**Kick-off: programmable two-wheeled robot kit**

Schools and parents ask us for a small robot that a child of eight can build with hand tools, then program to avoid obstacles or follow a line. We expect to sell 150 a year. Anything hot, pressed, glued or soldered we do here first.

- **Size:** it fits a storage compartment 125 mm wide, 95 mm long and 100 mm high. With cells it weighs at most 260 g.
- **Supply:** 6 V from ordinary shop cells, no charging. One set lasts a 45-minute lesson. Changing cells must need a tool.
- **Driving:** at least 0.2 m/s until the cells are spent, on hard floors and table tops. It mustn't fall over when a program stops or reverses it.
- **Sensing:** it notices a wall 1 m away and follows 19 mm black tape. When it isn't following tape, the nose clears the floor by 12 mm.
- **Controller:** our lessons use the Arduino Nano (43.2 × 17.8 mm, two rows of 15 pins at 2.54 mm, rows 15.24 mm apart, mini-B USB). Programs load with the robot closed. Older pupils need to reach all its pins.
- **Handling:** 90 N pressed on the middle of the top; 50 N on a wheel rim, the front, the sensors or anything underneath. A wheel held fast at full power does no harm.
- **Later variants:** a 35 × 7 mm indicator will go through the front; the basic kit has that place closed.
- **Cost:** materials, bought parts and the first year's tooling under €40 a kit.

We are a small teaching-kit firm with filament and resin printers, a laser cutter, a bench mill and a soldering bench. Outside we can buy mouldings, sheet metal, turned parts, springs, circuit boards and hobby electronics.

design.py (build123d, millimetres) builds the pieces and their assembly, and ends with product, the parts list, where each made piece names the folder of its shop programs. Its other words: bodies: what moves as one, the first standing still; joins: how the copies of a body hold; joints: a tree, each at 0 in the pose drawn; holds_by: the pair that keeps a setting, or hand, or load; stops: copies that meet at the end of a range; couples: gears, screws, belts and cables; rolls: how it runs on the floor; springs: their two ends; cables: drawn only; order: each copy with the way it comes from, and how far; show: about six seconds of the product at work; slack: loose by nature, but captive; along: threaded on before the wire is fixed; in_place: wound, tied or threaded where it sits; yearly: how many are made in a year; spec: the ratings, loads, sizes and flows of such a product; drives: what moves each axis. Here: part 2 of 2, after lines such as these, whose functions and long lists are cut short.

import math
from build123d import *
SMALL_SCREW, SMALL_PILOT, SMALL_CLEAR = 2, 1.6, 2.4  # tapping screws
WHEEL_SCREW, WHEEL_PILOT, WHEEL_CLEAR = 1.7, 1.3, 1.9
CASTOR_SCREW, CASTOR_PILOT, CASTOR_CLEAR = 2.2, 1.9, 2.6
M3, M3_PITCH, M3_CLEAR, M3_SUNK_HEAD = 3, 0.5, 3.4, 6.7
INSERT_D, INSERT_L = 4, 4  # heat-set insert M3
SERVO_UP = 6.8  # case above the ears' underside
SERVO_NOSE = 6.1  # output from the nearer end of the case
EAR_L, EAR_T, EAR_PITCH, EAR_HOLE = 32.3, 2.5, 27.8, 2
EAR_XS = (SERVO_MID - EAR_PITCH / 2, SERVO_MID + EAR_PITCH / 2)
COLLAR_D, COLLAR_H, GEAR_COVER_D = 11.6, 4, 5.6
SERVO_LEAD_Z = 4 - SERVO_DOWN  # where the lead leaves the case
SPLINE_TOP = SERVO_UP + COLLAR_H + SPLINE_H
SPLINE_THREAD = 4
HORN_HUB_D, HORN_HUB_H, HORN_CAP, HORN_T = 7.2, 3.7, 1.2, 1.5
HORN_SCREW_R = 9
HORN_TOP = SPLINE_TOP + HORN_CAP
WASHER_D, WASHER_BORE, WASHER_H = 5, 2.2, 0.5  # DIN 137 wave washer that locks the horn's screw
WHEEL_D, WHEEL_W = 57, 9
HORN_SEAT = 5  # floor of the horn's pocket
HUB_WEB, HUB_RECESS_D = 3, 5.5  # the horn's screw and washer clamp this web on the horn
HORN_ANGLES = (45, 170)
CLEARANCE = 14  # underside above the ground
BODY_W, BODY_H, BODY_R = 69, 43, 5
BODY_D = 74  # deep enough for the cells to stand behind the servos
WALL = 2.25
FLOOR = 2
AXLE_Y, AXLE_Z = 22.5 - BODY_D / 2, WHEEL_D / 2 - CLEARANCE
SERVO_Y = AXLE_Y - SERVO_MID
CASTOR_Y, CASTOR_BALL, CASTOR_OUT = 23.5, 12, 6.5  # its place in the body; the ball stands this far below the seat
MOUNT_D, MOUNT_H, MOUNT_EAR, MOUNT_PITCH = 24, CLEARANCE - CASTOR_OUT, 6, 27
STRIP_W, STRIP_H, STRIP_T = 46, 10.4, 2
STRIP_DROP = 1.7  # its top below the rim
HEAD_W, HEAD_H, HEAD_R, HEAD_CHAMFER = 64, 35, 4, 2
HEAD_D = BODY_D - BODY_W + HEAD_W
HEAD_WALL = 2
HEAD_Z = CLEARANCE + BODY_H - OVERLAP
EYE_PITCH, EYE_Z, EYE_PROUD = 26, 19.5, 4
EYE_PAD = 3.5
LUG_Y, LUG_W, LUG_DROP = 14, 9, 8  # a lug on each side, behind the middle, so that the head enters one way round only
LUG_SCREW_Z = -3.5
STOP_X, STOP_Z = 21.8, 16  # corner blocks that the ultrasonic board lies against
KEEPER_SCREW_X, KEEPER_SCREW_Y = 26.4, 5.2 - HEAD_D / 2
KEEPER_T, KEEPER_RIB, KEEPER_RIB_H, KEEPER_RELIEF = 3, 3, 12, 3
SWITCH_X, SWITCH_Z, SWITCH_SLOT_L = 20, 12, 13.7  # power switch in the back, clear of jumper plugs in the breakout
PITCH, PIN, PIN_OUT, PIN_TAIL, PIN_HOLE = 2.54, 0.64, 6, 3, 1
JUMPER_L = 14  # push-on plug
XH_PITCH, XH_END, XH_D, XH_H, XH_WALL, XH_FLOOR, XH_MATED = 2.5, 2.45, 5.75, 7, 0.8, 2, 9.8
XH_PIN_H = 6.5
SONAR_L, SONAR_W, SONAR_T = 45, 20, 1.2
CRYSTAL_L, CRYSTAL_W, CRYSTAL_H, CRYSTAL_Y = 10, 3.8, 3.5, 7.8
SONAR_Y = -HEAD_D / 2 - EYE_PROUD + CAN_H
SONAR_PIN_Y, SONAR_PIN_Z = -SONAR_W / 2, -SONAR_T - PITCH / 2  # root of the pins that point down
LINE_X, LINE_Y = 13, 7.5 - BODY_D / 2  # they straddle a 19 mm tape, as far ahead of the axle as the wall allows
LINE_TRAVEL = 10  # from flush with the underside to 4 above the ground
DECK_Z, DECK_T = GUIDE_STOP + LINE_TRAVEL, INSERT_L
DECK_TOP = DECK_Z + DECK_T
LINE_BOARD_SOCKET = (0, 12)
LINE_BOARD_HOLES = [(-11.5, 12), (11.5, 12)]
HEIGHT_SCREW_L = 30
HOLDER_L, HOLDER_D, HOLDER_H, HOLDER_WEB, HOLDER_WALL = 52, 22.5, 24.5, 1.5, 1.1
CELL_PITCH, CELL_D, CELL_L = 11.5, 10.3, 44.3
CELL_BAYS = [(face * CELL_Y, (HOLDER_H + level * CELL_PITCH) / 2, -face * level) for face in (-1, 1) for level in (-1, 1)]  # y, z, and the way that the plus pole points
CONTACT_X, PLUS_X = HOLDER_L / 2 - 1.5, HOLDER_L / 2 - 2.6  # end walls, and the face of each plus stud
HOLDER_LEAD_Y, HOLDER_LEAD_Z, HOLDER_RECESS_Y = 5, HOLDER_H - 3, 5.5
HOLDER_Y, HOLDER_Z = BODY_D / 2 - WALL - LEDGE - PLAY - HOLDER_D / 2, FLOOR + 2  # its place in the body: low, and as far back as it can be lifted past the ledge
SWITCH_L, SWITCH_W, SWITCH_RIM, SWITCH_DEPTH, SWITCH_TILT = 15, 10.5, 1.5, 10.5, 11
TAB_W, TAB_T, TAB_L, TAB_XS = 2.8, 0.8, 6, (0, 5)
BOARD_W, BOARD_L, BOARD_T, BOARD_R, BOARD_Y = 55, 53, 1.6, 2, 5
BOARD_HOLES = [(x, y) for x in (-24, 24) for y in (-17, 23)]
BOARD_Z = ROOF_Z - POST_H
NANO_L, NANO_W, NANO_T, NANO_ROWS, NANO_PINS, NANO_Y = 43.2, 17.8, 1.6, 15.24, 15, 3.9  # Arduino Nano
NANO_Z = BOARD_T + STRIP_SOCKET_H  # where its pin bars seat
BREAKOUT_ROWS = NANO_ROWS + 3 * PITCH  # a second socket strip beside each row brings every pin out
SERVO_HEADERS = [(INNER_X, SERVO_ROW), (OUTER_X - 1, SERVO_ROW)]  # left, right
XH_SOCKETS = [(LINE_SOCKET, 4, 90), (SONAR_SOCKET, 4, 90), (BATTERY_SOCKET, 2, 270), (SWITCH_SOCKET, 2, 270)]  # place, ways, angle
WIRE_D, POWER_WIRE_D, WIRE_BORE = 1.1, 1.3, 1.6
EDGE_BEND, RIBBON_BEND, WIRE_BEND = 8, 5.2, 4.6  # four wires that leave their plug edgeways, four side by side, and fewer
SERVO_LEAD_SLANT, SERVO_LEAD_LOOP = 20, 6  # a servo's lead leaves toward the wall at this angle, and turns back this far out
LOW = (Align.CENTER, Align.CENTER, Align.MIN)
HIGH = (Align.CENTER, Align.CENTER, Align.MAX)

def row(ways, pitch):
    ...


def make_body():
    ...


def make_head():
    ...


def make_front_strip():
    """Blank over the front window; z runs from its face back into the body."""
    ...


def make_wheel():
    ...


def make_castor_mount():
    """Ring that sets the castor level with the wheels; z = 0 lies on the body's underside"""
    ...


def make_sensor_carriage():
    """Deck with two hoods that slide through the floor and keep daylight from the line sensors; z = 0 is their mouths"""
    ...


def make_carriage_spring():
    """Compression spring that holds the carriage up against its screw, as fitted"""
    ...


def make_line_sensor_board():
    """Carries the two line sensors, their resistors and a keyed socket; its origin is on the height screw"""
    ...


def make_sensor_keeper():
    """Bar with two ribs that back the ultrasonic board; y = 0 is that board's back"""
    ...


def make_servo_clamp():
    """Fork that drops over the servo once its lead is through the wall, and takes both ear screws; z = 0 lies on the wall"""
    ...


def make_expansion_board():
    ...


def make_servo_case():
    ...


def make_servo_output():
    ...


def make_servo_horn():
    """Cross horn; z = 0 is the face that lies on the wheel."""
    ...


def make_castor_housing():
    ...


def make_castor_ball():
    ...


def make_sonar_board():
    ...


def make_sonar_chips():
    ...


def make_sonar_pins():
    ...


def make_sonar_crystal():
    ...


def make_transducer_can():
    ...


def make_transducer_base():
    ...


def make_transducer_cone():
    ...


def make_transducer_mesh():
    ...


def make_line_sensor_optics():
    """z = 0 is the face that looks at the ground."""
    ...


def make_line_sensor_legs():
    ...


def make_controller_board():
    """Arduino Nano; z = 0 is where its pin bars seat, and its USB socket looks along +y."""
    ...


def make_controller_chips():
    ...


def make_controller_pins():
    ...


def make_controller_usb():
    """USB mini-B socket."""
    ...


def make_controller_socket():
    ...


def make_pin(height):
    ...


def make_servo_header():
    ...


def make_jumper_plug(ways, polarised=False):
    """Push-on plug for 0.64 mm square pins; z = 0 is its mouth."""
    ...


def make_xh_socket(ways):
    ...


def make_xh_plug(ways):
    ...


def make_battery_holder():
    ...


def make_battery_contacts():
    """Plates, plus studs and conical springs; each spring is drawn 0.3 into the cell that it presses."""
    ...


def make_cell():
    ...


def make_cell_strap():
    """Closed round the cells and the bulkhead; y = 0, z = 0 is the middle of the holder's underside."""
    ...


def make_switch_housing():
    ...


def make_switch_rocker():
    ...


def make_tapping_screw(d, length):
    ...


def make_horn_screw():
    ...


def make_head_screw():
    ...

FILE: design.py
def make_height_screw():
    """Countersunk; z = 0 is the top of its head."""
    sunk = (M3_SUNK_HEAD - M3) / 2
    with BuildPart() as screw:
        with BuildSketch(Plane.XZ):
            Polygon((0, -HEIGHT_SCREW_L), (M3 / 2 - 0.3, -HEIGHT_SCREW_L), (M3 / 2, 0.3 - HEIGHT_SCREW_L), (M3 / 2, -sunk), (M3_SUNK_HEAD / 2, 0), (0, 0), align=None)
        revolve(axis=Axis.Z)
        with BuildSketch():
            RegularPolygon(1, 6, major_radius=False)
        extrude(amount=-1.3, mode=Mode.SUBTRACT)
    return screw.part


def make_lock_nut():
    with BuildPart() as nut:
        with BuildSketch():
            RegularPolygon(2.75, 6, major_radius=False)
        extrude(amount=2.4)
        Cylinder(2.6, 4, align=LOW)
        fillet(nut.edges().group_by(Axis.Z)[-1], 0.4)
        Hole(M3 / 2)
    return nut.part


def make_insert():
    with BuildPart() as insert:
        Cylinder(INSERT_D / 2, INSERT_L, align=HIGH)
        Hole(M3 / 2)
    return insert.part


def make_wave_washer():
    with BuildPart() as washer:
        Cylinder(WASHER_D / 2, WASHER_H, align=LOW)
        Hole(WASHER_BORE / 2)
    return washer.part


# ================================================================ places; the robot faces -y, so its left is +x
SIDES = (1, -1)  # left, right
FLIP = Rot(180, 0, 0)
BODY_AT = Pos(0, 0, CLEARANCE)
HEAD_AT = Pos(0, 0, HEAD_Z)
STRIP_AT = BODY_AT * Location((0, -BODY_D / 2 - STRIP_T, BODY_H - STRIP_DROP - STRIP_H / 2), (-90, 0, 0))
SERVO_AT = [BODY_AT * Plane((side * BODY_W / 2, AXLE_Y, AXLE_Z), x_dir=(0, -1, 0), z_dir=(side, 0, 0)).location for side in SIDES]
CLAMP_AT = [BODY_AT * Plane((side * (BODY_W / 2 - WALL), SERVO_Y, AXLE_Z), x_dir=(0, -side, 0), z_dir=(-side, 0, 0)).location for side in SIDES]
OUTPUT_AT = [at * Rot(0, 0, angle) for at, angle in zip(SERVO_AT, HORN_ANGLES)]
HORN_AT = [at * Pos(0, 0, HORN_TOP) for at in OUTPUT_AT]
MOUNT_AT = BODY_AT * Pos(0, CASTOR_Y, 0)
CASTOR_AT = MOUNT_AT * Pos(0, 0, -MOUNT_H)
BALL_AT = CASTOR_AT * Pos(0, 0, CASTOR_BALL / 2 - CASTOR_OUT)
CARRIAGE_AT = BODY_AT * Pos(0, LINE_Y, 0)
OPTIC_AT = [CARRIAGE_AT * Pos(side * LINE_X, 0, 0) for side in SIDES]
LINE_BOARD_AT = CARRIAGE_AT * Pos(0, 0, DECK_TOP)
HOLDER_AT = BODY_AT * Pos(0, HOLDER_Y, HOLDER_Z)
LUG_AT = [HEAD_AT * Location((side * HEAD_W / 2, LUG_Y, LUG_SCREW_Z), (0, 90 * side, 0)) for side in SIDES]
SWITCH_AT = HEAD_AT * Plane((SWITCH_X, HEAD_D / 2, SWITCH_Z), x_dir=(-1, 0, 0), z_dir=(0, 1, 0)).location
ROCKER_AT = SWITCH_AT * Location((0, 0, SWITCH_RIM / 2), (0, -SWITCH_TILT, 0))
SONAR_AT = HEAD_AT * Location((0, SONAR_Y, EYE_Z), (90, 0, 0))
EYE_AT = [SONAR_AT * Pos(side * EYE_PITCH / 2, 0, 0) for side in SIDES]
SONAR_PLUG_AT = SONAR_AT * Location((0, SONAR_PIN_Y, SONAR_PIN_Z), (90, 0, 0))
BOARD_AT = HEAD_AT * Location((0, BOARD_Y, BOARD_Z), (0, 180, 0))
NANO_AT = BOARD_AT * Pos(0, NANO_Y, NANO_Z)
NANO_SOCKET_AT = [BOARD_AT * Location((x, NANO_Y, BOARD_T), (0, 0, 90)) for x in row(2, NANO_ROWS)]
BREAKOUT_AT = [BOARD_AT * Location((x, NANO_Y, BOARD_T), (0, 0, 90)) for x in row(2, BREAKOUT_ROWS)]
HEADER_AT = [BOARD_AT * Location((x, y, BOARD_T), (0, 0, 90)) for x, y in SERVO_HEADERS]
XH_AT = [(BOARD_AT * Location((x, y, BOARD_T), (0, 0, angle)), ways) for (x, y), ways, angle in XH_SOCKETS] + [(LINE_BOARD_AT * Pos(*LINE_BOARD_SOCKET, BOARD_T), 4)]
LINE_SOCKET_AT, SONAR_SOCKET_AT, BATTERY_SOCKET_AT, SWITCH_SOCKET_AT, CARRIAGE_SOCKET_AT = (at for at, ways in XH_AT)


def point(at, x=0, y=0, z=0):
    return (at * Pos(x, y, z)).position


def contacts(at, pitch, depth):
    """A lead's end: the step from each wire to the next, from contact 1 on, and how far they run in."""
    return point(at, pitch) - point(at), depth


def lead(corners, colours, start, end, d=WIRE_D, bend=WIRE_BEND, on="chassis"):
    """Wires side by side along a line with rounded corners; they fan out to the contacts at both ends. on: the body that carries its start and first two bends."""
    corners, across = [Vector(c) for c in corners], start[0].normalized() * d
    ways = [(b - a).normalized() for a, b in zip(corners, corners[1:])]
    stations = [(on, corners[0] - ways[0] * depth, ways[0], start[0]) for depth in sorted({start[1], 0}, reverse=True)]
    for n, (corner, way_in, way_out) in enumerate(zip(corners[1:], ways, ways[1:])):
        angle = way_in.get_angle(way_out)
        back, turned = bend * math.tan(math.radians(angle / 2)), across.rotate(Axis((0, 0, 0), way_in.cross(way_out)), angle)
        for at, way, step in ((corner - way_in * back, way_in, across), (corner + way_out * back, way_out, turned)):
            if min((at - corners[0]).length, (at - corners[-1]).length) > bend:
                stations.append((on if n < 2 else "chassis", at, way, step))
        across = turned
    stations += [("chassis", corners[-1] + ways[-1] * depth, ways[-1], end[0]) for depth in (0, end[1])]
    return [{"d": d, "finish": f"{colour} plastic", "through": [[body, list(at + step * k), list(way)] for body, at, way, step in stations]}
            for k, colour in zip(row(len(colours), 1), colours)]


def wiring():
    """Every lead ends in a plug. Those from the body run into the well between the servos and rise from there, well inside the ledge,
    in loops long enough for the head to lie roof down beside the body"""
    jumper, keyed = (PITCH, JUMPER_L - PIN_OUT), (XH_PITCH, XH_MATED - XH_PIN_H)
    cables, well_floor, over_cells = [], CLEARANCE + 7.5, CLEARANCE + HOLDER_Z + HOLDER_H + 3.5

    # servos: past the sleeves and back under their own cases, then in a loop over the cells; the rest of each 250 mm lead folds into the well
    for k, side in enumerate(SIDES):
        a, b = point(SERVO_AT[k], SERVO_NOSE, 0, SERVO_LEAD_Z), point(HEADER_AT[k], z=PITCH + JUMPER_L)
        front = a + Vector(0, -SERVO_LEAD_LOOP, 0).rotate(Axis.Z, side * SERVO_LEAD_SLANT)
        well, rear, lane = -8, 27, side * 8
        low, high = a.Z - 2 * WIRE_BEND - 0.3, b.Z - WIRE_BEND - (0.2, 1.8)[k]
        cables += lead([a, front, (front.X, front.Y, low), (a.X, a.Y, low), (a.X, well, low), (lane, well, low), (lane, well, over_cells - 0.2), (lane, rear, over_cells - 0.2), (lane, rear, high),
                        (lane, b.Y, high), (b.X, b.Y, high), b], ("brown", "red", "orange"), (Vector(0, 0, side * WIRE_D), 0), contacts(HEADER_AT[k], *jumper))

    # line sensors: the loop in the well also gives the carriage its travel
    a, b = point(CARRIAGE_SOCKET_AT, z=XH_MATED), point(LINE_SOCKET_AT, z=XH_MATED)
    down, up, high = -7, 4, a.Z + RIBBON_BEND + 0.5
    cables += lead([a, (a.X, a.Y, high), (a.X, down, high), (a.X, down, well_floor), (a.X, up, well_floor), (a.X, up, high), (b.X, b.Y, high), b], ("red", "blue", "white", "black"),
                   contacts(CARRIAGE_SOCKET_AT, *keyed), contacts(LINE_SOCKET_AT, *keyed), bend=RIBBON_BEND, on="sensor carriage")

    # ultrasonic module: a loop under the head's left side
    a, b = point(SONAR_PLUG_AT, z=JUMPER_L), point(SONAR_SOCKET_AT, z=XH_MATED)
    low, high = a.Z - EDGE_BEND - 0.3, a.Z + EDGE_BEND + 0.5
    cables += lead([a, (a.X, a.Y, low), (b.X, a.Y, low), (b.X, a.Y, high), (b.X, b.Y, high), b], ("red", "yellow", "green", "black"),
                   contacts(SONAR_PLUG_AT, *jumper), contacts(SONAR_SOCKET_AT, *keyed), bend=EDGE_BEND)

    # battery holder: over the right servo into the well; the holder lifts out on this lead
    a, b = point(HOLDER_AT, -HOLDER_L / 2, HOLDER_LEAD_Y, HOLDER_LEAD_Z), point(BATTERY_SOCKET_AT, z=XH_MATED)
    outer, lane, down = a.X - WIRE_BEND - 0.2, -14, 4
    up = b.Y - 2 * WIRE_BEND - 0.1
    cables += lead([a, (outer, a.Y, a.Z), (outer, down, a.Z), (lane, down, a.Z), (lane, down, well_floor + 2), (lane, up, well_floor + 2), (lane, up, HEAD_Z), (b.X, b.Y, HEAD_Z), b], ("red", "black"),
                   (Vector(0, 0, POWER_WIRE_D), 0), contacts(BATTERY_SOCKET_AT, *keyed), d=POWER_WIRE_D)

    # switch: the maker solders a lead to its tabs on the bench; the lead's plug passes through the cut-out before the switch snaps in
    a, b = point(SWITCH_AT, sum(TAB_XS) / 2, 0, -SWITCH_DEPTH - TAB_L), point(SWITCH_SOCKET_AT, z=XH_MATED)
    turn, low = a.Y - WIRE_BEND - 2, a.Z - 2 * WIRE_BEND - 0.1
    cables += lead([a, (a.X, turn, a.Z), (a.X, turn, low), (b.X, turn, low), (b.X, b.Y, low), b], ("red", "red"),
                   contacts(SWITCH_AT, TAB_XS[0] - TAB_XS[1], 0), contacts(SWITCH_SOCKET_AT, *keyed), d=POWER_WIRE_D)
    return cables


if __name__ == "__main__":
    case, output, horn, wheel = make_servo_case(), make_servo_output(), make_servo_horn(), make_wheel()
    can, base, cone, mesh = make_transducer_can(), make_transducer_base(), make_transducer_cone(), make_transducer_mesh()
    line_optics, line_legs = make_line_sensor_optics(), make_line_sensor_legs()
    socket, cell = make_controller_socket(), make_cell()
    header, header_pin, jumper_plug = make_servo_header(), make_pin(PITCH + PIN_OUT), make_jumper_plug(3)
    sensor_socket, sensor_plug, power_socket, power_plug, xh_pin = make_xh_socket(4), make_xh_plug(4), make_xh_socket(2), make_xh_plug(2), make_pin(XH_PIN_H)
    board_screw, keeper_screw, ear_screw = (make_tapping_screw(SMALL_SCREW, length) for length in (6, 8, 10))
    wheel_screw, castor_screw = make_tapping_screw(WHEEL_SCREW, 5), make_tapping_screw(CASTOR_SCREW, 6.5)
    insert, head_screw = make_insert(), make_head_screw()
    clamp, horn_screw, washer = make_servo_clamp(), make_horn_screw(), make_wave_washer()
    assembly = Compound(children=[
        BODY_AT * make_body(),  # Body-1
        HEAD_AT * make_head(),  # Head-1
        STRIP_AT * make_front_strip(),  # Front strip-1
        *[at * insert for at in LUG_AT],  # Head insert
        *[at * Pos(0, 0, (BODY_W - HEAD_W) / 2) * head_screw for at in LUG_AT],  # Head screw
        MOUNT_AT * make_castor_mount(),  # Castor mount-1
        CASTOR_AT * make_castor_housing(),  # Castor housing-1
        BALL_AT * make_castor_ball(),  # Castor ball-1
        *[MOUNT_AT * Pos(x, 0, FLOOR) * castor_screw for x in row(2, MOUNT_PITCH)],  # Castor screw
        *[at * case for at in SERVO_AT],  # Servo case
        *[at * clamp for at in CLAMP_AT],  # Servo clamp
        *[at * Pos(x, 0, EAR_T) * ear_screw for at in SERVO_AT for x in EAR_XS],  # Ear screw
        *[at * output for at in OUTPUT_AT],  # Servo output
        *[at * horn for at in HORN_AT],  # Servo horn
        *[at * Pos(0, 0, HUB_WEB) * washer for at in HORN_AT],  # Horn washer
        *[at * Pos(0, 0, HUB_WEB + WASHER_H) * horn_screw for at in HORN_AT],  # Horn screw
        *[at * Pos(0, 0, -HORN_SEAT) * wheel for at in HORN_AT],  # Wheel
        *[at * Pos(x, 0, -HORN_T) * FLIP * wheel_screw for at in HORN_AT for x in (-HORN_SCREW_R, HORN_SCREW_R)],  # Wheel screw
        CARRIAGE_AT * make_sensor_carriage(),  # Sensor carriage-1
        LINE_BOARD_AT * insert,  # Carriage insert-1
        CARRIAGE_AT * Pos(0, 0, FLOOR) * make_carriage_spring(),  # Carriage spring-1
        CARRIAGE_AT * FLIP * make_height_screw(),  # Height screw-1
        LINE_BOARD_AT * Pos(0, 0, BOARD_T) * make_lock_nut(),  # Stop nut-1
        LINE_BOARD_AT * make_line_sensor_board(),  # Line sensor board-1
        *[at * line_optics for at in OPTIC_AT],  # Line sensor optics
        *[at * line_legs for at in OPTIC_AT],  # Line sensor legs
        *[LINE_BOARD_AT * Pos(x, y, BOARD_T) * board_screw for x, y in LINE_BOARD_HOLES],  # Line sensor screw
        CARRIAGE_SOCKET_AT * sensor_socket,  # Line sensor socket-1
        CARRIAGE_SOCKET_AT * sensor_plug,  # Line sensor plug-1
        SWITCH_AT * make_switch_housing(),  # Switch housing-1
        ROCKER_AT * make_switch_rocker(),  # Switch rocker-1
        HOLDER_AT * make_battery_holder(),  # Battery holder-1
        HOLDER_AT * make_battery_contacts(),  # Battery contacts-1
        *[HOLDER_AT * Location((way * (PLUS_X - CELL_L), y, z), (0, 90 * way, 0)) * cell for y, z, way in CELL_BAYS],  # Cell
        HOLDER_AT * make_cell_strap(),  # Cell strap-1
        SONAR_AT * make_sonar_board(),  # Sonar board-1
        SONAR_AT * make_sonar_chips(),  # Sonar chips-1
        SONAR_AT * make_sonar_pins(),  # Sonar pins-1
        SONAR_AT * Pos(0, CRYSTAL_Y, 0) * make_sonar_crystal(),  # Sonar crystal-1
        *[at * can for at in EYE_AT],  # Transducer can
        *[at * base for at in EYE_AT],  # Transducer base
        *[at * cone for at in EYE_AT],  # Transducer cone
        *[at * Rot(0, 0, 45) * mesh for at in EYE_AT],  # Transducer mesh
        SONAR_PLUG_AT * make_jumper_plug(4, polarised=True),  # Sonar plug-1
        HEAD_AT * Pos(0, SONAR_Y + SONAR_T, STOP_Z - KEEPER_T) * make_sensor_keeper(),  # Sensor keeper-1
        *[HEAD_AT * Pos(side * KEEPER_SCREW_X, KEEPER_SCREW_Y, STOP_Z - KEEPER_T) * FLIP * keeper_screw for side in SIDES],  # Keeper screw
        BOARD_AT * make_expansion_board(),  # Expansion board-1
        *[BOARD_AT * Pos(x, y, BOARD_T) * board_screw for x, y in BOARD_HOLES],  # Board screw
        *[at * socket for at in NANO_SOCKET_AT],  # Controller socket
        *[at * socket for at in BREAKOUT_AT],  # Breakout socket
        NANO_AT * make_controller_board(),  # Controller board-1
        NANO_AT * make_controller_chips(),  # Controller chips-1
        NANO_AT * make_controller_pins(),  # Controller pins-1
        NANO_AT * make_controller_usb(),  # Controller USB socket-1
        *[at * header for at in HEADER_AT],  # Servo header
        *[at * Pos(x, 0, 0) * header_pin for at in HEADER_AT for x in row(3, PITCH)],  # Servo header pin
        *[at * Pos(0, 0, PITCH) * jumper_plug for at in HEADER_AT],  # Servo plug
        LINE_SOCKET_AT * sensor_socket,  # Line lead socket-1
        LINE_SOCKET_AT * sensor_plug,  # Line lead plug-1
        SONAR_SOCKET_AT * sensor_socket,  # Sonar lead socket-1
        SONAR_SOCKET_AT * sensor_plug,  # Sonar lead plug-1
        *[at * power_socket for at in (BATTERY_SOCKET_AT, SWITCH_SOCKET_AT)],  # Power socket
        *[at * power_plug for at in (BATTERY_SOCKET_AT, SWITCH_SOCKET_AT)],  # Power plug
        *[at * Pos(x, 0, 0) * xh_pin for at, ways in XH_AT for x in row(ways, XH_PITCH)],  # Socket pin
    ])


def copies(name, count):
    return [f"{name}-{k + 1}" for k in range(count)]


def bought(name, material, finish, grams, **more):
    return {"bought": name, "material": material, "finish": finish, "grams": grams, **more}


# The continuous-rotation version of the 13 g micro servo: same case and ratings.
SERVO = "hobby servo micro 13 g, metal gears, turns on and on, 4.8 to 6 V, 0.8 A, 0.18 N m"
SONAR = "ultrasonic distance sensor module HC-SR04, 5 V 15 mA"
LINE = "infrared reflective sensor TCRT5000L, long legs, 20 mA"
CASTOR = "ball castor 12, press-in 18, steel ball, 8 kg"
NANO = "controller module Arduino Nano v3, 5 V"
HOLDER = "battery holder 4 x AAA, two on each face, 52 x 24.5 x 22.5, leads, 6 V"
SWITCH = "snap-in rocker switch KCD11, on-off, 1-pole, 3 A"
SOCKET_STRIP = "socket strip 1x15, 2.54 mm pitch, 8.5 mm high, 3 A"
HEADER = "pin strip 1x3, 2.54 mm pitch, straight, 3 A"
XH_SOCKET = "board connector JST XH, top entry, 2.5 mm pitch, 3 A"
SONAR_PARTS = ["Sonar board-1", "Sonar chips-1", "Sonar pins-1", "Sonar crystal-1", *copies("Transducer can", 2), *copies("Transducer base", 2), *copies("Transducer cone", 2), *copies("Transducer mesh", 2)]
NANO_PARTS = ["Controller board-1", "Controller chips-1", "Controller pins-1", "Controller USB socket-1"]
STRIP_SOCKETS = copies("Controller socket", 2) + copies("Breakout socket", 2)
XH_PINS = copies("Socket pin", 16)
CONNECTORS = [  # on the expansion board: housing, its pins, its plug
    ("Servo header-1", copies("Servo header pin", 6)[:3], "Servo plug-1"),
    ("Servo header-2", copies("Servo header pin", 6)[3:], "Servo plug-2"),
    ("Line lead socket-1", XH_PINS[:4], "Line lead plug-1"),
    ("Sonar lead socket-1", XH_PINS[4:8], "Sonar lead plug-1"),
    ("Power socket-1", XH_PINS[8:10], "Power plug-1"),
    ("Power socket-2", XH_PINS[10:12], "Power plug-2"),
]
CARRIAGE_PINS = XH_PINS[12:]
WHITE, ORANGE, BLUE, IVORY = "#f2f2f4 plastic", "#ee8618 plastic", "#1b4f9c plastic", "#eee8d8 plastic"
UP, DOWN, FRONT, REAR = [0, 0, 1], [0, 0, -1], [0, -1, 0], [0, 1, 0]
AXES = [("left wheel", 1, 1), ("right wheel", 2, -1)]  # joint, copy, side
HEIGHT_TURN = 360 * LINE_TRAVEL / M3_PITCH

product = {
    "name": "Programmable two-wheeled robot kit",
    "yearly": 150,
    "pieces": {
        # PETG round the servos: their cases come to about 58 C on a long run. The metal horns lead some of that warmth into the PLA wheels, which have to be tested warm
        "Body": {"folder": "body", "material": "PETG", "finish": WHITE},
        "Head": {"folder": "head", "material": "PLA", "finish": ORANGE},
        "Front strip": {"folder": "front_strip", "material": "PETG", "finish": WHITE},
        "Wheel": {"folder": "wheel", "material": "PLA", "finish": WHITE},
        "Castor mount": {"folder": "castor_mount", "material": "PETG", "finish": WHITE},
        "Sensor carriage": {"folder": "sensor_carriage", "material": "PETG", "finish": "black plastic"},
        "Carriage spring": {"folder": "carriage_spring", "material": "spring steel", "finish": "steel"},
        "Line sensor board": {"folder": "line_sensor_board", "material": "FR4", "finish": "green plastic"},
        "Sensor keeper": {"folder": "sensor_keeper", "material": "PLA", "finish": ORANGE},
        "Servo clamp": {"folder": "servo_clamp", "material": "PETG", "finish": WHITE},
        "Expansion board": {"folder": "expansion_board", "material": "FR4", "finish": "green plastic"},
        "Servo case": bought(SERVO, "pa6, glass-filled", "black plastic", 12.7),
        "Servo output": bought(SERVO, "brass", "blackened steel", 0.7, threads=[{"male": False, "d": 2, "pitch": 0.4, "from": [0, 0, SPLINE_TOP], "to": [0, 0, SPLINE_TOP - SPLINE_THREAD]}]),
        "Servo horn": bought("cross horn for micro servo, hard aluminium alloy, 21-tooth spline, 36 x 19", "aluminium", "aluminium", 1.0),
        "Castor housing": bought(CASTOR, "zinc steel", "zinc steel", 15.8),
        "Castor ball": bought(CASTOR, "bearing steel", "chrome", 7.1),
        "Sonar board": bought(SONAR, "FR4", BLUE, 2.2),
        "Sonar chips": bought(SONAR, "epoxy", "black plastic", 0.6),
        "Sonar pins": bought(SONAR, "brass", "tin", 0.08),
        "Sonar crystal": bought(SONAR, "steel", "nickel", 0.5),
        "Transducer can": bought(SONAR, "aluminium", "aluminium", 0.9),
        "Transducer base": bought(SONAR, "pbt", "#232028 plastic", 1.5),
        "Transducer cone": bought(SONAR, "aluminium", "#9a98a0 paint", 0.05),
        "Transducer mesh": bought(SONAR, "steel", "#2c2a32 paint", 0.025),
        "Line sensor optics": bought(LINE, "pc", "black plastic", 0.4),
        "Line sensor legs": bought(LINE, "steel", "tin", 0.12),
        "Controller board": bought(NANO, "FR4", BLUE, 2.8),
        "Controller chips": bought(NANO, "epoxy", "black plastic", 1.6),
        "Controller pins": bought(NANO, "brass", "tin", 0.6),
        "Controller USB socket": bought(NANO, "steel", "nickel", 0.9),
        "Controller socket": bought(SOCKET_STRIP, "pbt, glass-filled", "black plastic", 0.7),
        "Breakout socket": bought(SOCKET_STRIP, "pbt, glass-filled", "black plastic", 0.7),
        "Servo header": bought(HEADER, "pbt, glass-filled", "black plastic", 0.06),
        "Servo header pin": bought(HEADER, "brass", "gold", 0.04),
        "Servo plug": bought("servo lead plug, 3 ways, 2.54 mm pitch, 3 A", "pa66", "black plastic", 0.5),
        "Sonar plug": bought("polarised jumper plug, 4 ways, 2.54 mm pitch", "pa66", "black plastic", 0.7),
        "Line sensor socket": bought(XH_SOCKET, "pa66", IVORY, 0.3),
        "Line lead socket": bought(XH_SOCKET, "pa66", IVORY, 0.3),
        "Sonar lead socket": bought(XH_SOCKET, "pa66", IVORY, 0.3),
        "Power socket": bought(XH_SOCKET, "pa66", IVORY, 0.15),
        "Socket pin": bought(XH_SOCKET, "brass", "tin", 0.03),
        "Line sensor plug": bought("keyed plug JST XHP-4, 3 A", "pa66", IVORY, 0.4),
        "Line lead plug": bought("keyed plug JST XHP-4, 3 A", "pa66", IVORY, 0.4),
        "Sonar lead plug": bought("keyed plug JST XHP-4, 3 A", "pa66", IVORY, 0.4),
        "Power plug": bought("keyed plug JST XHP-2, 3 A", "pa66", IVORY, 0.2),
        "Battery holder": bought(HOLDER, "black plastic", "black plastic", 8.6),
        "Battery contacts": bought(HOLDER, "spring steel, nickel plated", "nickel", 1.5, flexible=True),
        "Cell": {"bought": "CELL AAA", "finish": "#c9a227 paint", "grams": 11.5},
        "Cell strap": bought("hook-and-loop strap 10 x 110, back to back", "nylon webbing", "black plastic", 0.6, flexible=True),
        "Switch housing": bought(SWITCH, "pa66", "black plastic", 1.4),
        "Switch rocker": bought(SWITCH, "pa66", "black plastic", 0.5),
        "Ear screw": {"bought": "TAPPING 2x10", "finish": "blackened steel"},
        "Keeper screw": {"bought": "TAPPING 2x8", "finish": "blackened steel"},
        "Wheel screw": {"bought": "TAPPING 1.7x5", "finish": "zinc steel"},
        "Board screw": {"bought": "TAPPING 2x6", "finish": "blackened steel"},
        "Line sensor screw": {"bought": "TAPPING 2x6", "finish": "blackened steel"},
        "Castor screw": {"bought": "TAPPING 2.2x6.5"},
        "Head screw": {"bought": "ISO7045 M3x6"},
        "Head insert": {"bought": "INSERT M3x4"},
        "Carriage insert": {"bought": "INSERT M3x4"},
        "Height screw": {"bought": "ISO10642 M3x30"},
        "Stop nut": {"bought": "ISO10511 M3"},
        "Horn screw": {"bought": "ISO7045 M2x8", "finish": "blackened steel"},
        "Horn washer": {"bought": "DIN137 M2", "finish": "blackened steel"},
    },
    "bodies": {
        "chassis": ["Body-1"],
        **{joint: [f"Servo output-{n}", f"Servo horn-{n}", f"Horn washer-{n}", f"Horn screw-{n}", f"Wheel-{n}", f"Wheel screw-{2 * n - 1}", f"Wheel screw-{2 * n}"] for joint, n, side in AXES},
        "rocker": ["Switch rocker-1"],
        "castor ball": ["Castor ball-1"],
        "height screw": ["Height screw-1", "Stop nut-1"],
        "sensor carriage": ["Sensor carriage-1", "Carriage insert-1", "Line sensor board-1", *copies("Line sensor optics", 2), *copies("Line sensor legs", 2),
                            *copies("Line sensor screw", 2), "Line sensor socket-1", *CARRIAGE_PINS, "Line sensor plug-1"],
    },
    "joins": [
        ["Front strip-1", "Body-1", "glue"],
        ["Switch housing-1", "Head-1", "snap"],
        ["Castor housing-1", "Castor mount-1", "press"],
        # the inserts are pressed in hot
        *[[name, "Head-1", "press"] for name in copies("Head insert", 2)],
        ["Carriage insert-1", "Sensor carriage-1", "press"],
        *[[name, "Expansion board-1", "solder"] for name in STRIP_SOCKETS],
        *[[pin, "Expansion board-1", "solder"] for housing, pins, plug in CONNECTORS for pin in pins],
        *[[name, "Line sensor board-1", "solder"] for name in copies("Line sensor legs", 2) + CARRIAGE_PINS],
        *[["Controller pins-1", name, "press"] for name in copies("Controller socket", 2)],
        *[[plug, pin, "press"] for housing, pins, plug in CONNECTORS for pin in pins],
        *[["Line sensor plug-1", pin, "press"] for pin in CARRIAGE_PINS],
        ["Sonar plug-1", "Sonar pins-1", "press"],
        # the strap is drawn tight over the cells and closes on itself by hook and loop
        *[["Cell strap-1", name, "tie"] for name in ("Body-1", "Battery holder-1")],
    ],
    "joints": [
        *[{"name": joint, "type": "hinge", "on": "chassis", "moves": joint, "at": list(point(SERVO_AT[n - 1], z=SERVO_UP + COLLAR_H)), "axis": [1, 0, 0]} for joint, n, side in AXES],
        {"name": "power", "type": "hinge", "on": "chassis", "moves": "rocker", "at": list(point(ROCKER_AT)), "axis": UP, "range": [0, 2 * SWITCH_TILT],
         "holds_by": ["Switch rocker-1", "Switch housing-1"]},
        {"name": "castor", "type": "ball", "on": "chassis", "moves": "castor ball", "at": list(point(BALL_AT)), "axis": [1, 0, 0], "slack": True},
        {"name": "height screw", "type": "hinge", "on": "chassis", "moves": "height screw", "at": list(point(CARRIAGE_AT)), "axis": UP, "range": [0, HEIGHT_TURN]},
        {"name": "sensor height", "type": "slide", "on": "chassis", "moves": "sensor carriage", "at": list(point(CARRIAGE_AT)), "axis": DOWN, "range": [0, LINE_TRAVEL]},
    ],
    "couples": [{"follows": "sensor height", "drive": "height screw", "ratio": M3_PITCH / 360, "between": ["Carriage insert-1", "Height screw-1"]}],
    "stops": [{"joint": "sensor height", "at": 0, "between": ["Line sensor board-1", "Stop nut-1"]},
              {"joint": "sensor height", "at": LINE_TRAVEL, "between": ["Sensor carriage-1", "Body-1"]}],
    "springs": [{"copy": "Carriage spring-1", "from": ["chassis", list(point(CARRIAGE_AT, z=FLOOR))], "to": ["sensor carriage", list(point(CARRIAGE_AT, z=DECK_Z))]}],
    # stall 0.18 N m at 4.8 V, a third of it in steady use; 0.1 s for 60 degrees. The treads slip at 0.02 N m, so the floor can't stall a servo.
    # Cells and castor put the centre of mass 18 behind the axle and 38 high: the castor stays down to 0.47 g, and plastic treads brake with 0.3 to 0.4 g.
    "drives": [{"joint": joint, "by": [f"Servo case-{n}", f"Servo output-{n}"], "rated": 0.06, "peak": 0.18, "speed": 600, "brake": False} for joint, n, side in AXES],
    "rolls": {"along": FRONT, "wheels": [*[[joint, f"Wheel-{n}"] for joint, n, side in AXES], ["castor.turn", "Castor ball-1"]]},
    # Rails
    #   battery, 6 V, 0.55 A driving and 1.7 A at the start: four AAA cells -> keyed lead -> J1 -> J6 -> keyed lead -> rocker switch (3 A, the stop: it cuts drives and logic)
    #     -> J6 -> resettable fuse F1 (holds 1.1 A, trips at 2.2), which a diode also trips if the cells are reversed; J1 and J6 lie in series, so their plugs may change places
    #   servo, battery volts, 470 uF: behind F1, through a resettable fuse for each servo to J2 and J3; it holds 0.3 A and passes the start, but a jammed wheel's 0.8 A trips it in seconds
    #   logic, 5 V, 80 mA: from the servo rail through a Schottky diode, 100 uF, a step-up to 5.5 V and a 250 mA regulator, to the controller, J4, J5 and the breakout;
    #     it holds down to 3 V of battery; USB feeds this rail alone
    # Loads
    #   left and right servo: driver inside the case, pulses from D8 and D9, flat three-wire leads to J2 and J3; plus is the middle pin, so a plug turned round does no harm
    #   ultrasonic module: trigger A3, echo A2, four-wire lead to J4
    #   left and right line sensor: analogue levels to A6 and A7, four-wire lead to J5; the program learns black and white, so there is no trimmer to set
    #   buzzer: on the board, from A1 through 220 ohms
    #   breakout J7 and J8: all 30 pins of the controller; D0 to D7, D10 to D13, A0, A4 and A5 are free, with the serial port, SPI and I2C
    "cables": wiring(),
    "order": [
        {"put": ["Body-1"]},
        {"group": "castor", "steps": [
            {"put": ["Castor mount-1"]},
            {"put": ["Castor housing-1", "Castor ball-1"], "from": DOWN, "travel": 12}]},
        {"put": ["@castor"], "from": DOWN, "travel": 10},
        {"put": copies("Castor screw", 2), "from": UP, "travel": 50},
        {"put": ["Front strip-1"], "from": FRONT, "travel": 10},
        {"group": "line sensors", "steps": [
            {"put": ["Sensor carriage-1"]},
            {"put": ["Carriage insert-1"], "from": UP, "travel": 8},
            {"group": "line board", "steps": [
                {"put": ["Line sensor board-1"]},
                {"put": ["Line sensor socket-1", *CARRIAGE_PINS], "from": UP, "travel": 10},
                *[{"put": [f"Line sensor optics-{n}", f"Line sensor legs-{n}"], "from": DOWN, "travel": 10} for n in (1, 2)]]},
            {"put": ["@line board"], "from": UP, "travel": 25},
            {"put": copies("Line sensor screw", 2), "from": UP, "travel": 12},
            {"put": ["Line sensor plug-1"], "from": UP, "travel": 12}]},
        {"put": ["Carriage spring-1"], "from": UP, "travel": 45},
        {"put": ["@line sensors"], "from": UP, "travel": 45},
        {"put": ["Height screw-1"], "from": DOWN, "travel": 35},
        {"put": ["Stop nut-1"], "from": UP, "travel": 25},
        *[step for joint, n, side in AXES for step in (
            {"put": [f"Servo case-{n}", f"Servo output-{n}"], "from": [side, 0, 0], "travel": 20},
            {"put": [f"Servo clamp-{n}"], "path": [[0, 0, 5], [-2 * side, 0, 0], [0, 0, 40]]},
            {"put": [f"Ear screw-{2 * n - 1}", f"Ear screw-{2 * n}"], "from": [side, 0, 0], "travel": 15},
            {"group": f"{joint} with horn", "steps": [
                {"put": [f"Wheel-{n}"]},
                {"put": [f"Servo horn-{n}"], "from": [-side, 0, 0], "travel": 10},
                {"put": [f"Wheel screw-{2 * n - 1}", f"Wheel screw-{2 * n}"], "from": [-side, 0, 0], "travel": 12}]},
            {"put": [f"@{joint} with horn"], "from": [side, 0, 0], "travel": 12},
            {"put": [f"Horn washer-{n}"], "from": [side, 0, 0], "travel": 12},
            {"put": [f"Horn screw-{n}"], "from": [side, 0, 0], "travel": 12})],
        {"group": "battery", "steps": [
            {"put": ["Battery holder-1", "Battery contacts-1"]},
            {"put": copies("Cell", 4)[:2], "from": FRONT, "travel": 15},
            {"put": copies("Cell", 4)[2:], "from": REAR, "travel": 15}]},
        {"put": ["@battery"], "from": UP, "travel": 42},
        {"put": ["Cell strap-1"], "in_place": "threaded"},  # it is laid through the bulkhead's slot before the holder goes in, and closed here

        {"group": "head", "steps": [
            {"put": ["Head-1"]},
            *[{"put": [f"Head insert-{n}"], "from": [side, 0, 0], "travel": 8} for joint, n, side in AXES],
            {"put": SONAR_PARTS, "path": [[0, EYE_PROUD + HEAD_WALL + EYE_PAD + 0.5, 0], [0, 0, -2], [0, 7, 0], [0, 0, -40]]},
            {"group": "board", "steps": [
                {"put": ["Expansion board-1"]},
                {"put": STRIP_SOCKETS, "from": DOWN, "travel": 10},
                *[{"put": [housing, *pins], "from": DOWN, "travel": 10} for housing, pins, plug in CONNECTORS]]},
            {"put": ["@board"], "from": DOWN, "travel": 42},
            {"put": copies("Board screw", 4), "from": DOWN, "travel": 35},
            {"put": ["Sensor keeper-1"], "from": DOWN, "travel": 30},
            {"put": copies("Keeper screw", 2), "from": DOWN, "travel": 25},
            {"put": NANO_PARTS, "from": DOWN, "travel": 35},
            {"put": ["Switch housing-1", "Switch rocker-1"], "from": REAR, "travel": 20},
            {"put": ["Sonar plug-1"], "from": DOWN, "travel": 20},
            # the head lies roof down beside the body, within reach of the body's four leads
            {"put": [plug for housing, pins, plug in CONNECTORS], "from": DOWN, "travel": 35}]},
        {"put": ["@head"], "from": UP, "travel": 20},
        *[{"put": [f"Head screw-{n}"], "from": [side, 0, 0], "travel": 10} for joint, n, side in AXES],
    ],
    "show": [
        {"move": {"power": 2 * SWITCH_TILT}, "seconds": 0.3},
        {"move": {"roll": 220}, "seconds": 1.5},
        {"move": {"roll": 100}, "seconds": 1},
        {"move": {"height screw": HEIGHT_TURN}, "seconds": 0.8},
        {"move": {"roll": 200}, "seconds": 1},
        {"move": {"roll": 0}, "seconds": 1.4},
        {"move": {"power": 0}, "seconds": 0.3},
    ],
    "spec": {"grams": 210, "size": [107, None, 87], "volts": 6, "loads": [  # a child's hand, and a servo stalled at 6 V
        {"on": "Head-1", "newtons": 90, "way": DOWN},
        {"on": "Castor ball-1", "newtons": 50, "way": FRONT, "at": [0, CASTOR_Y, 2]},
        {"on": "Wheel-1", "newtons": 50, "way": [-1, 0, 0], "at": list(point(HORN_AT[0], WHEEL_D / 2 - 2, 0, WHEEL_W - HORN_SEAT))},
        {"on": "Front strip-1", "newtons": 50, "way": REAR},
        {"on": "Transducer can-1", "newtons": 50, "way": REAR},
        {"joint": "left wheel", "newton_metres": 0.22}]},
}
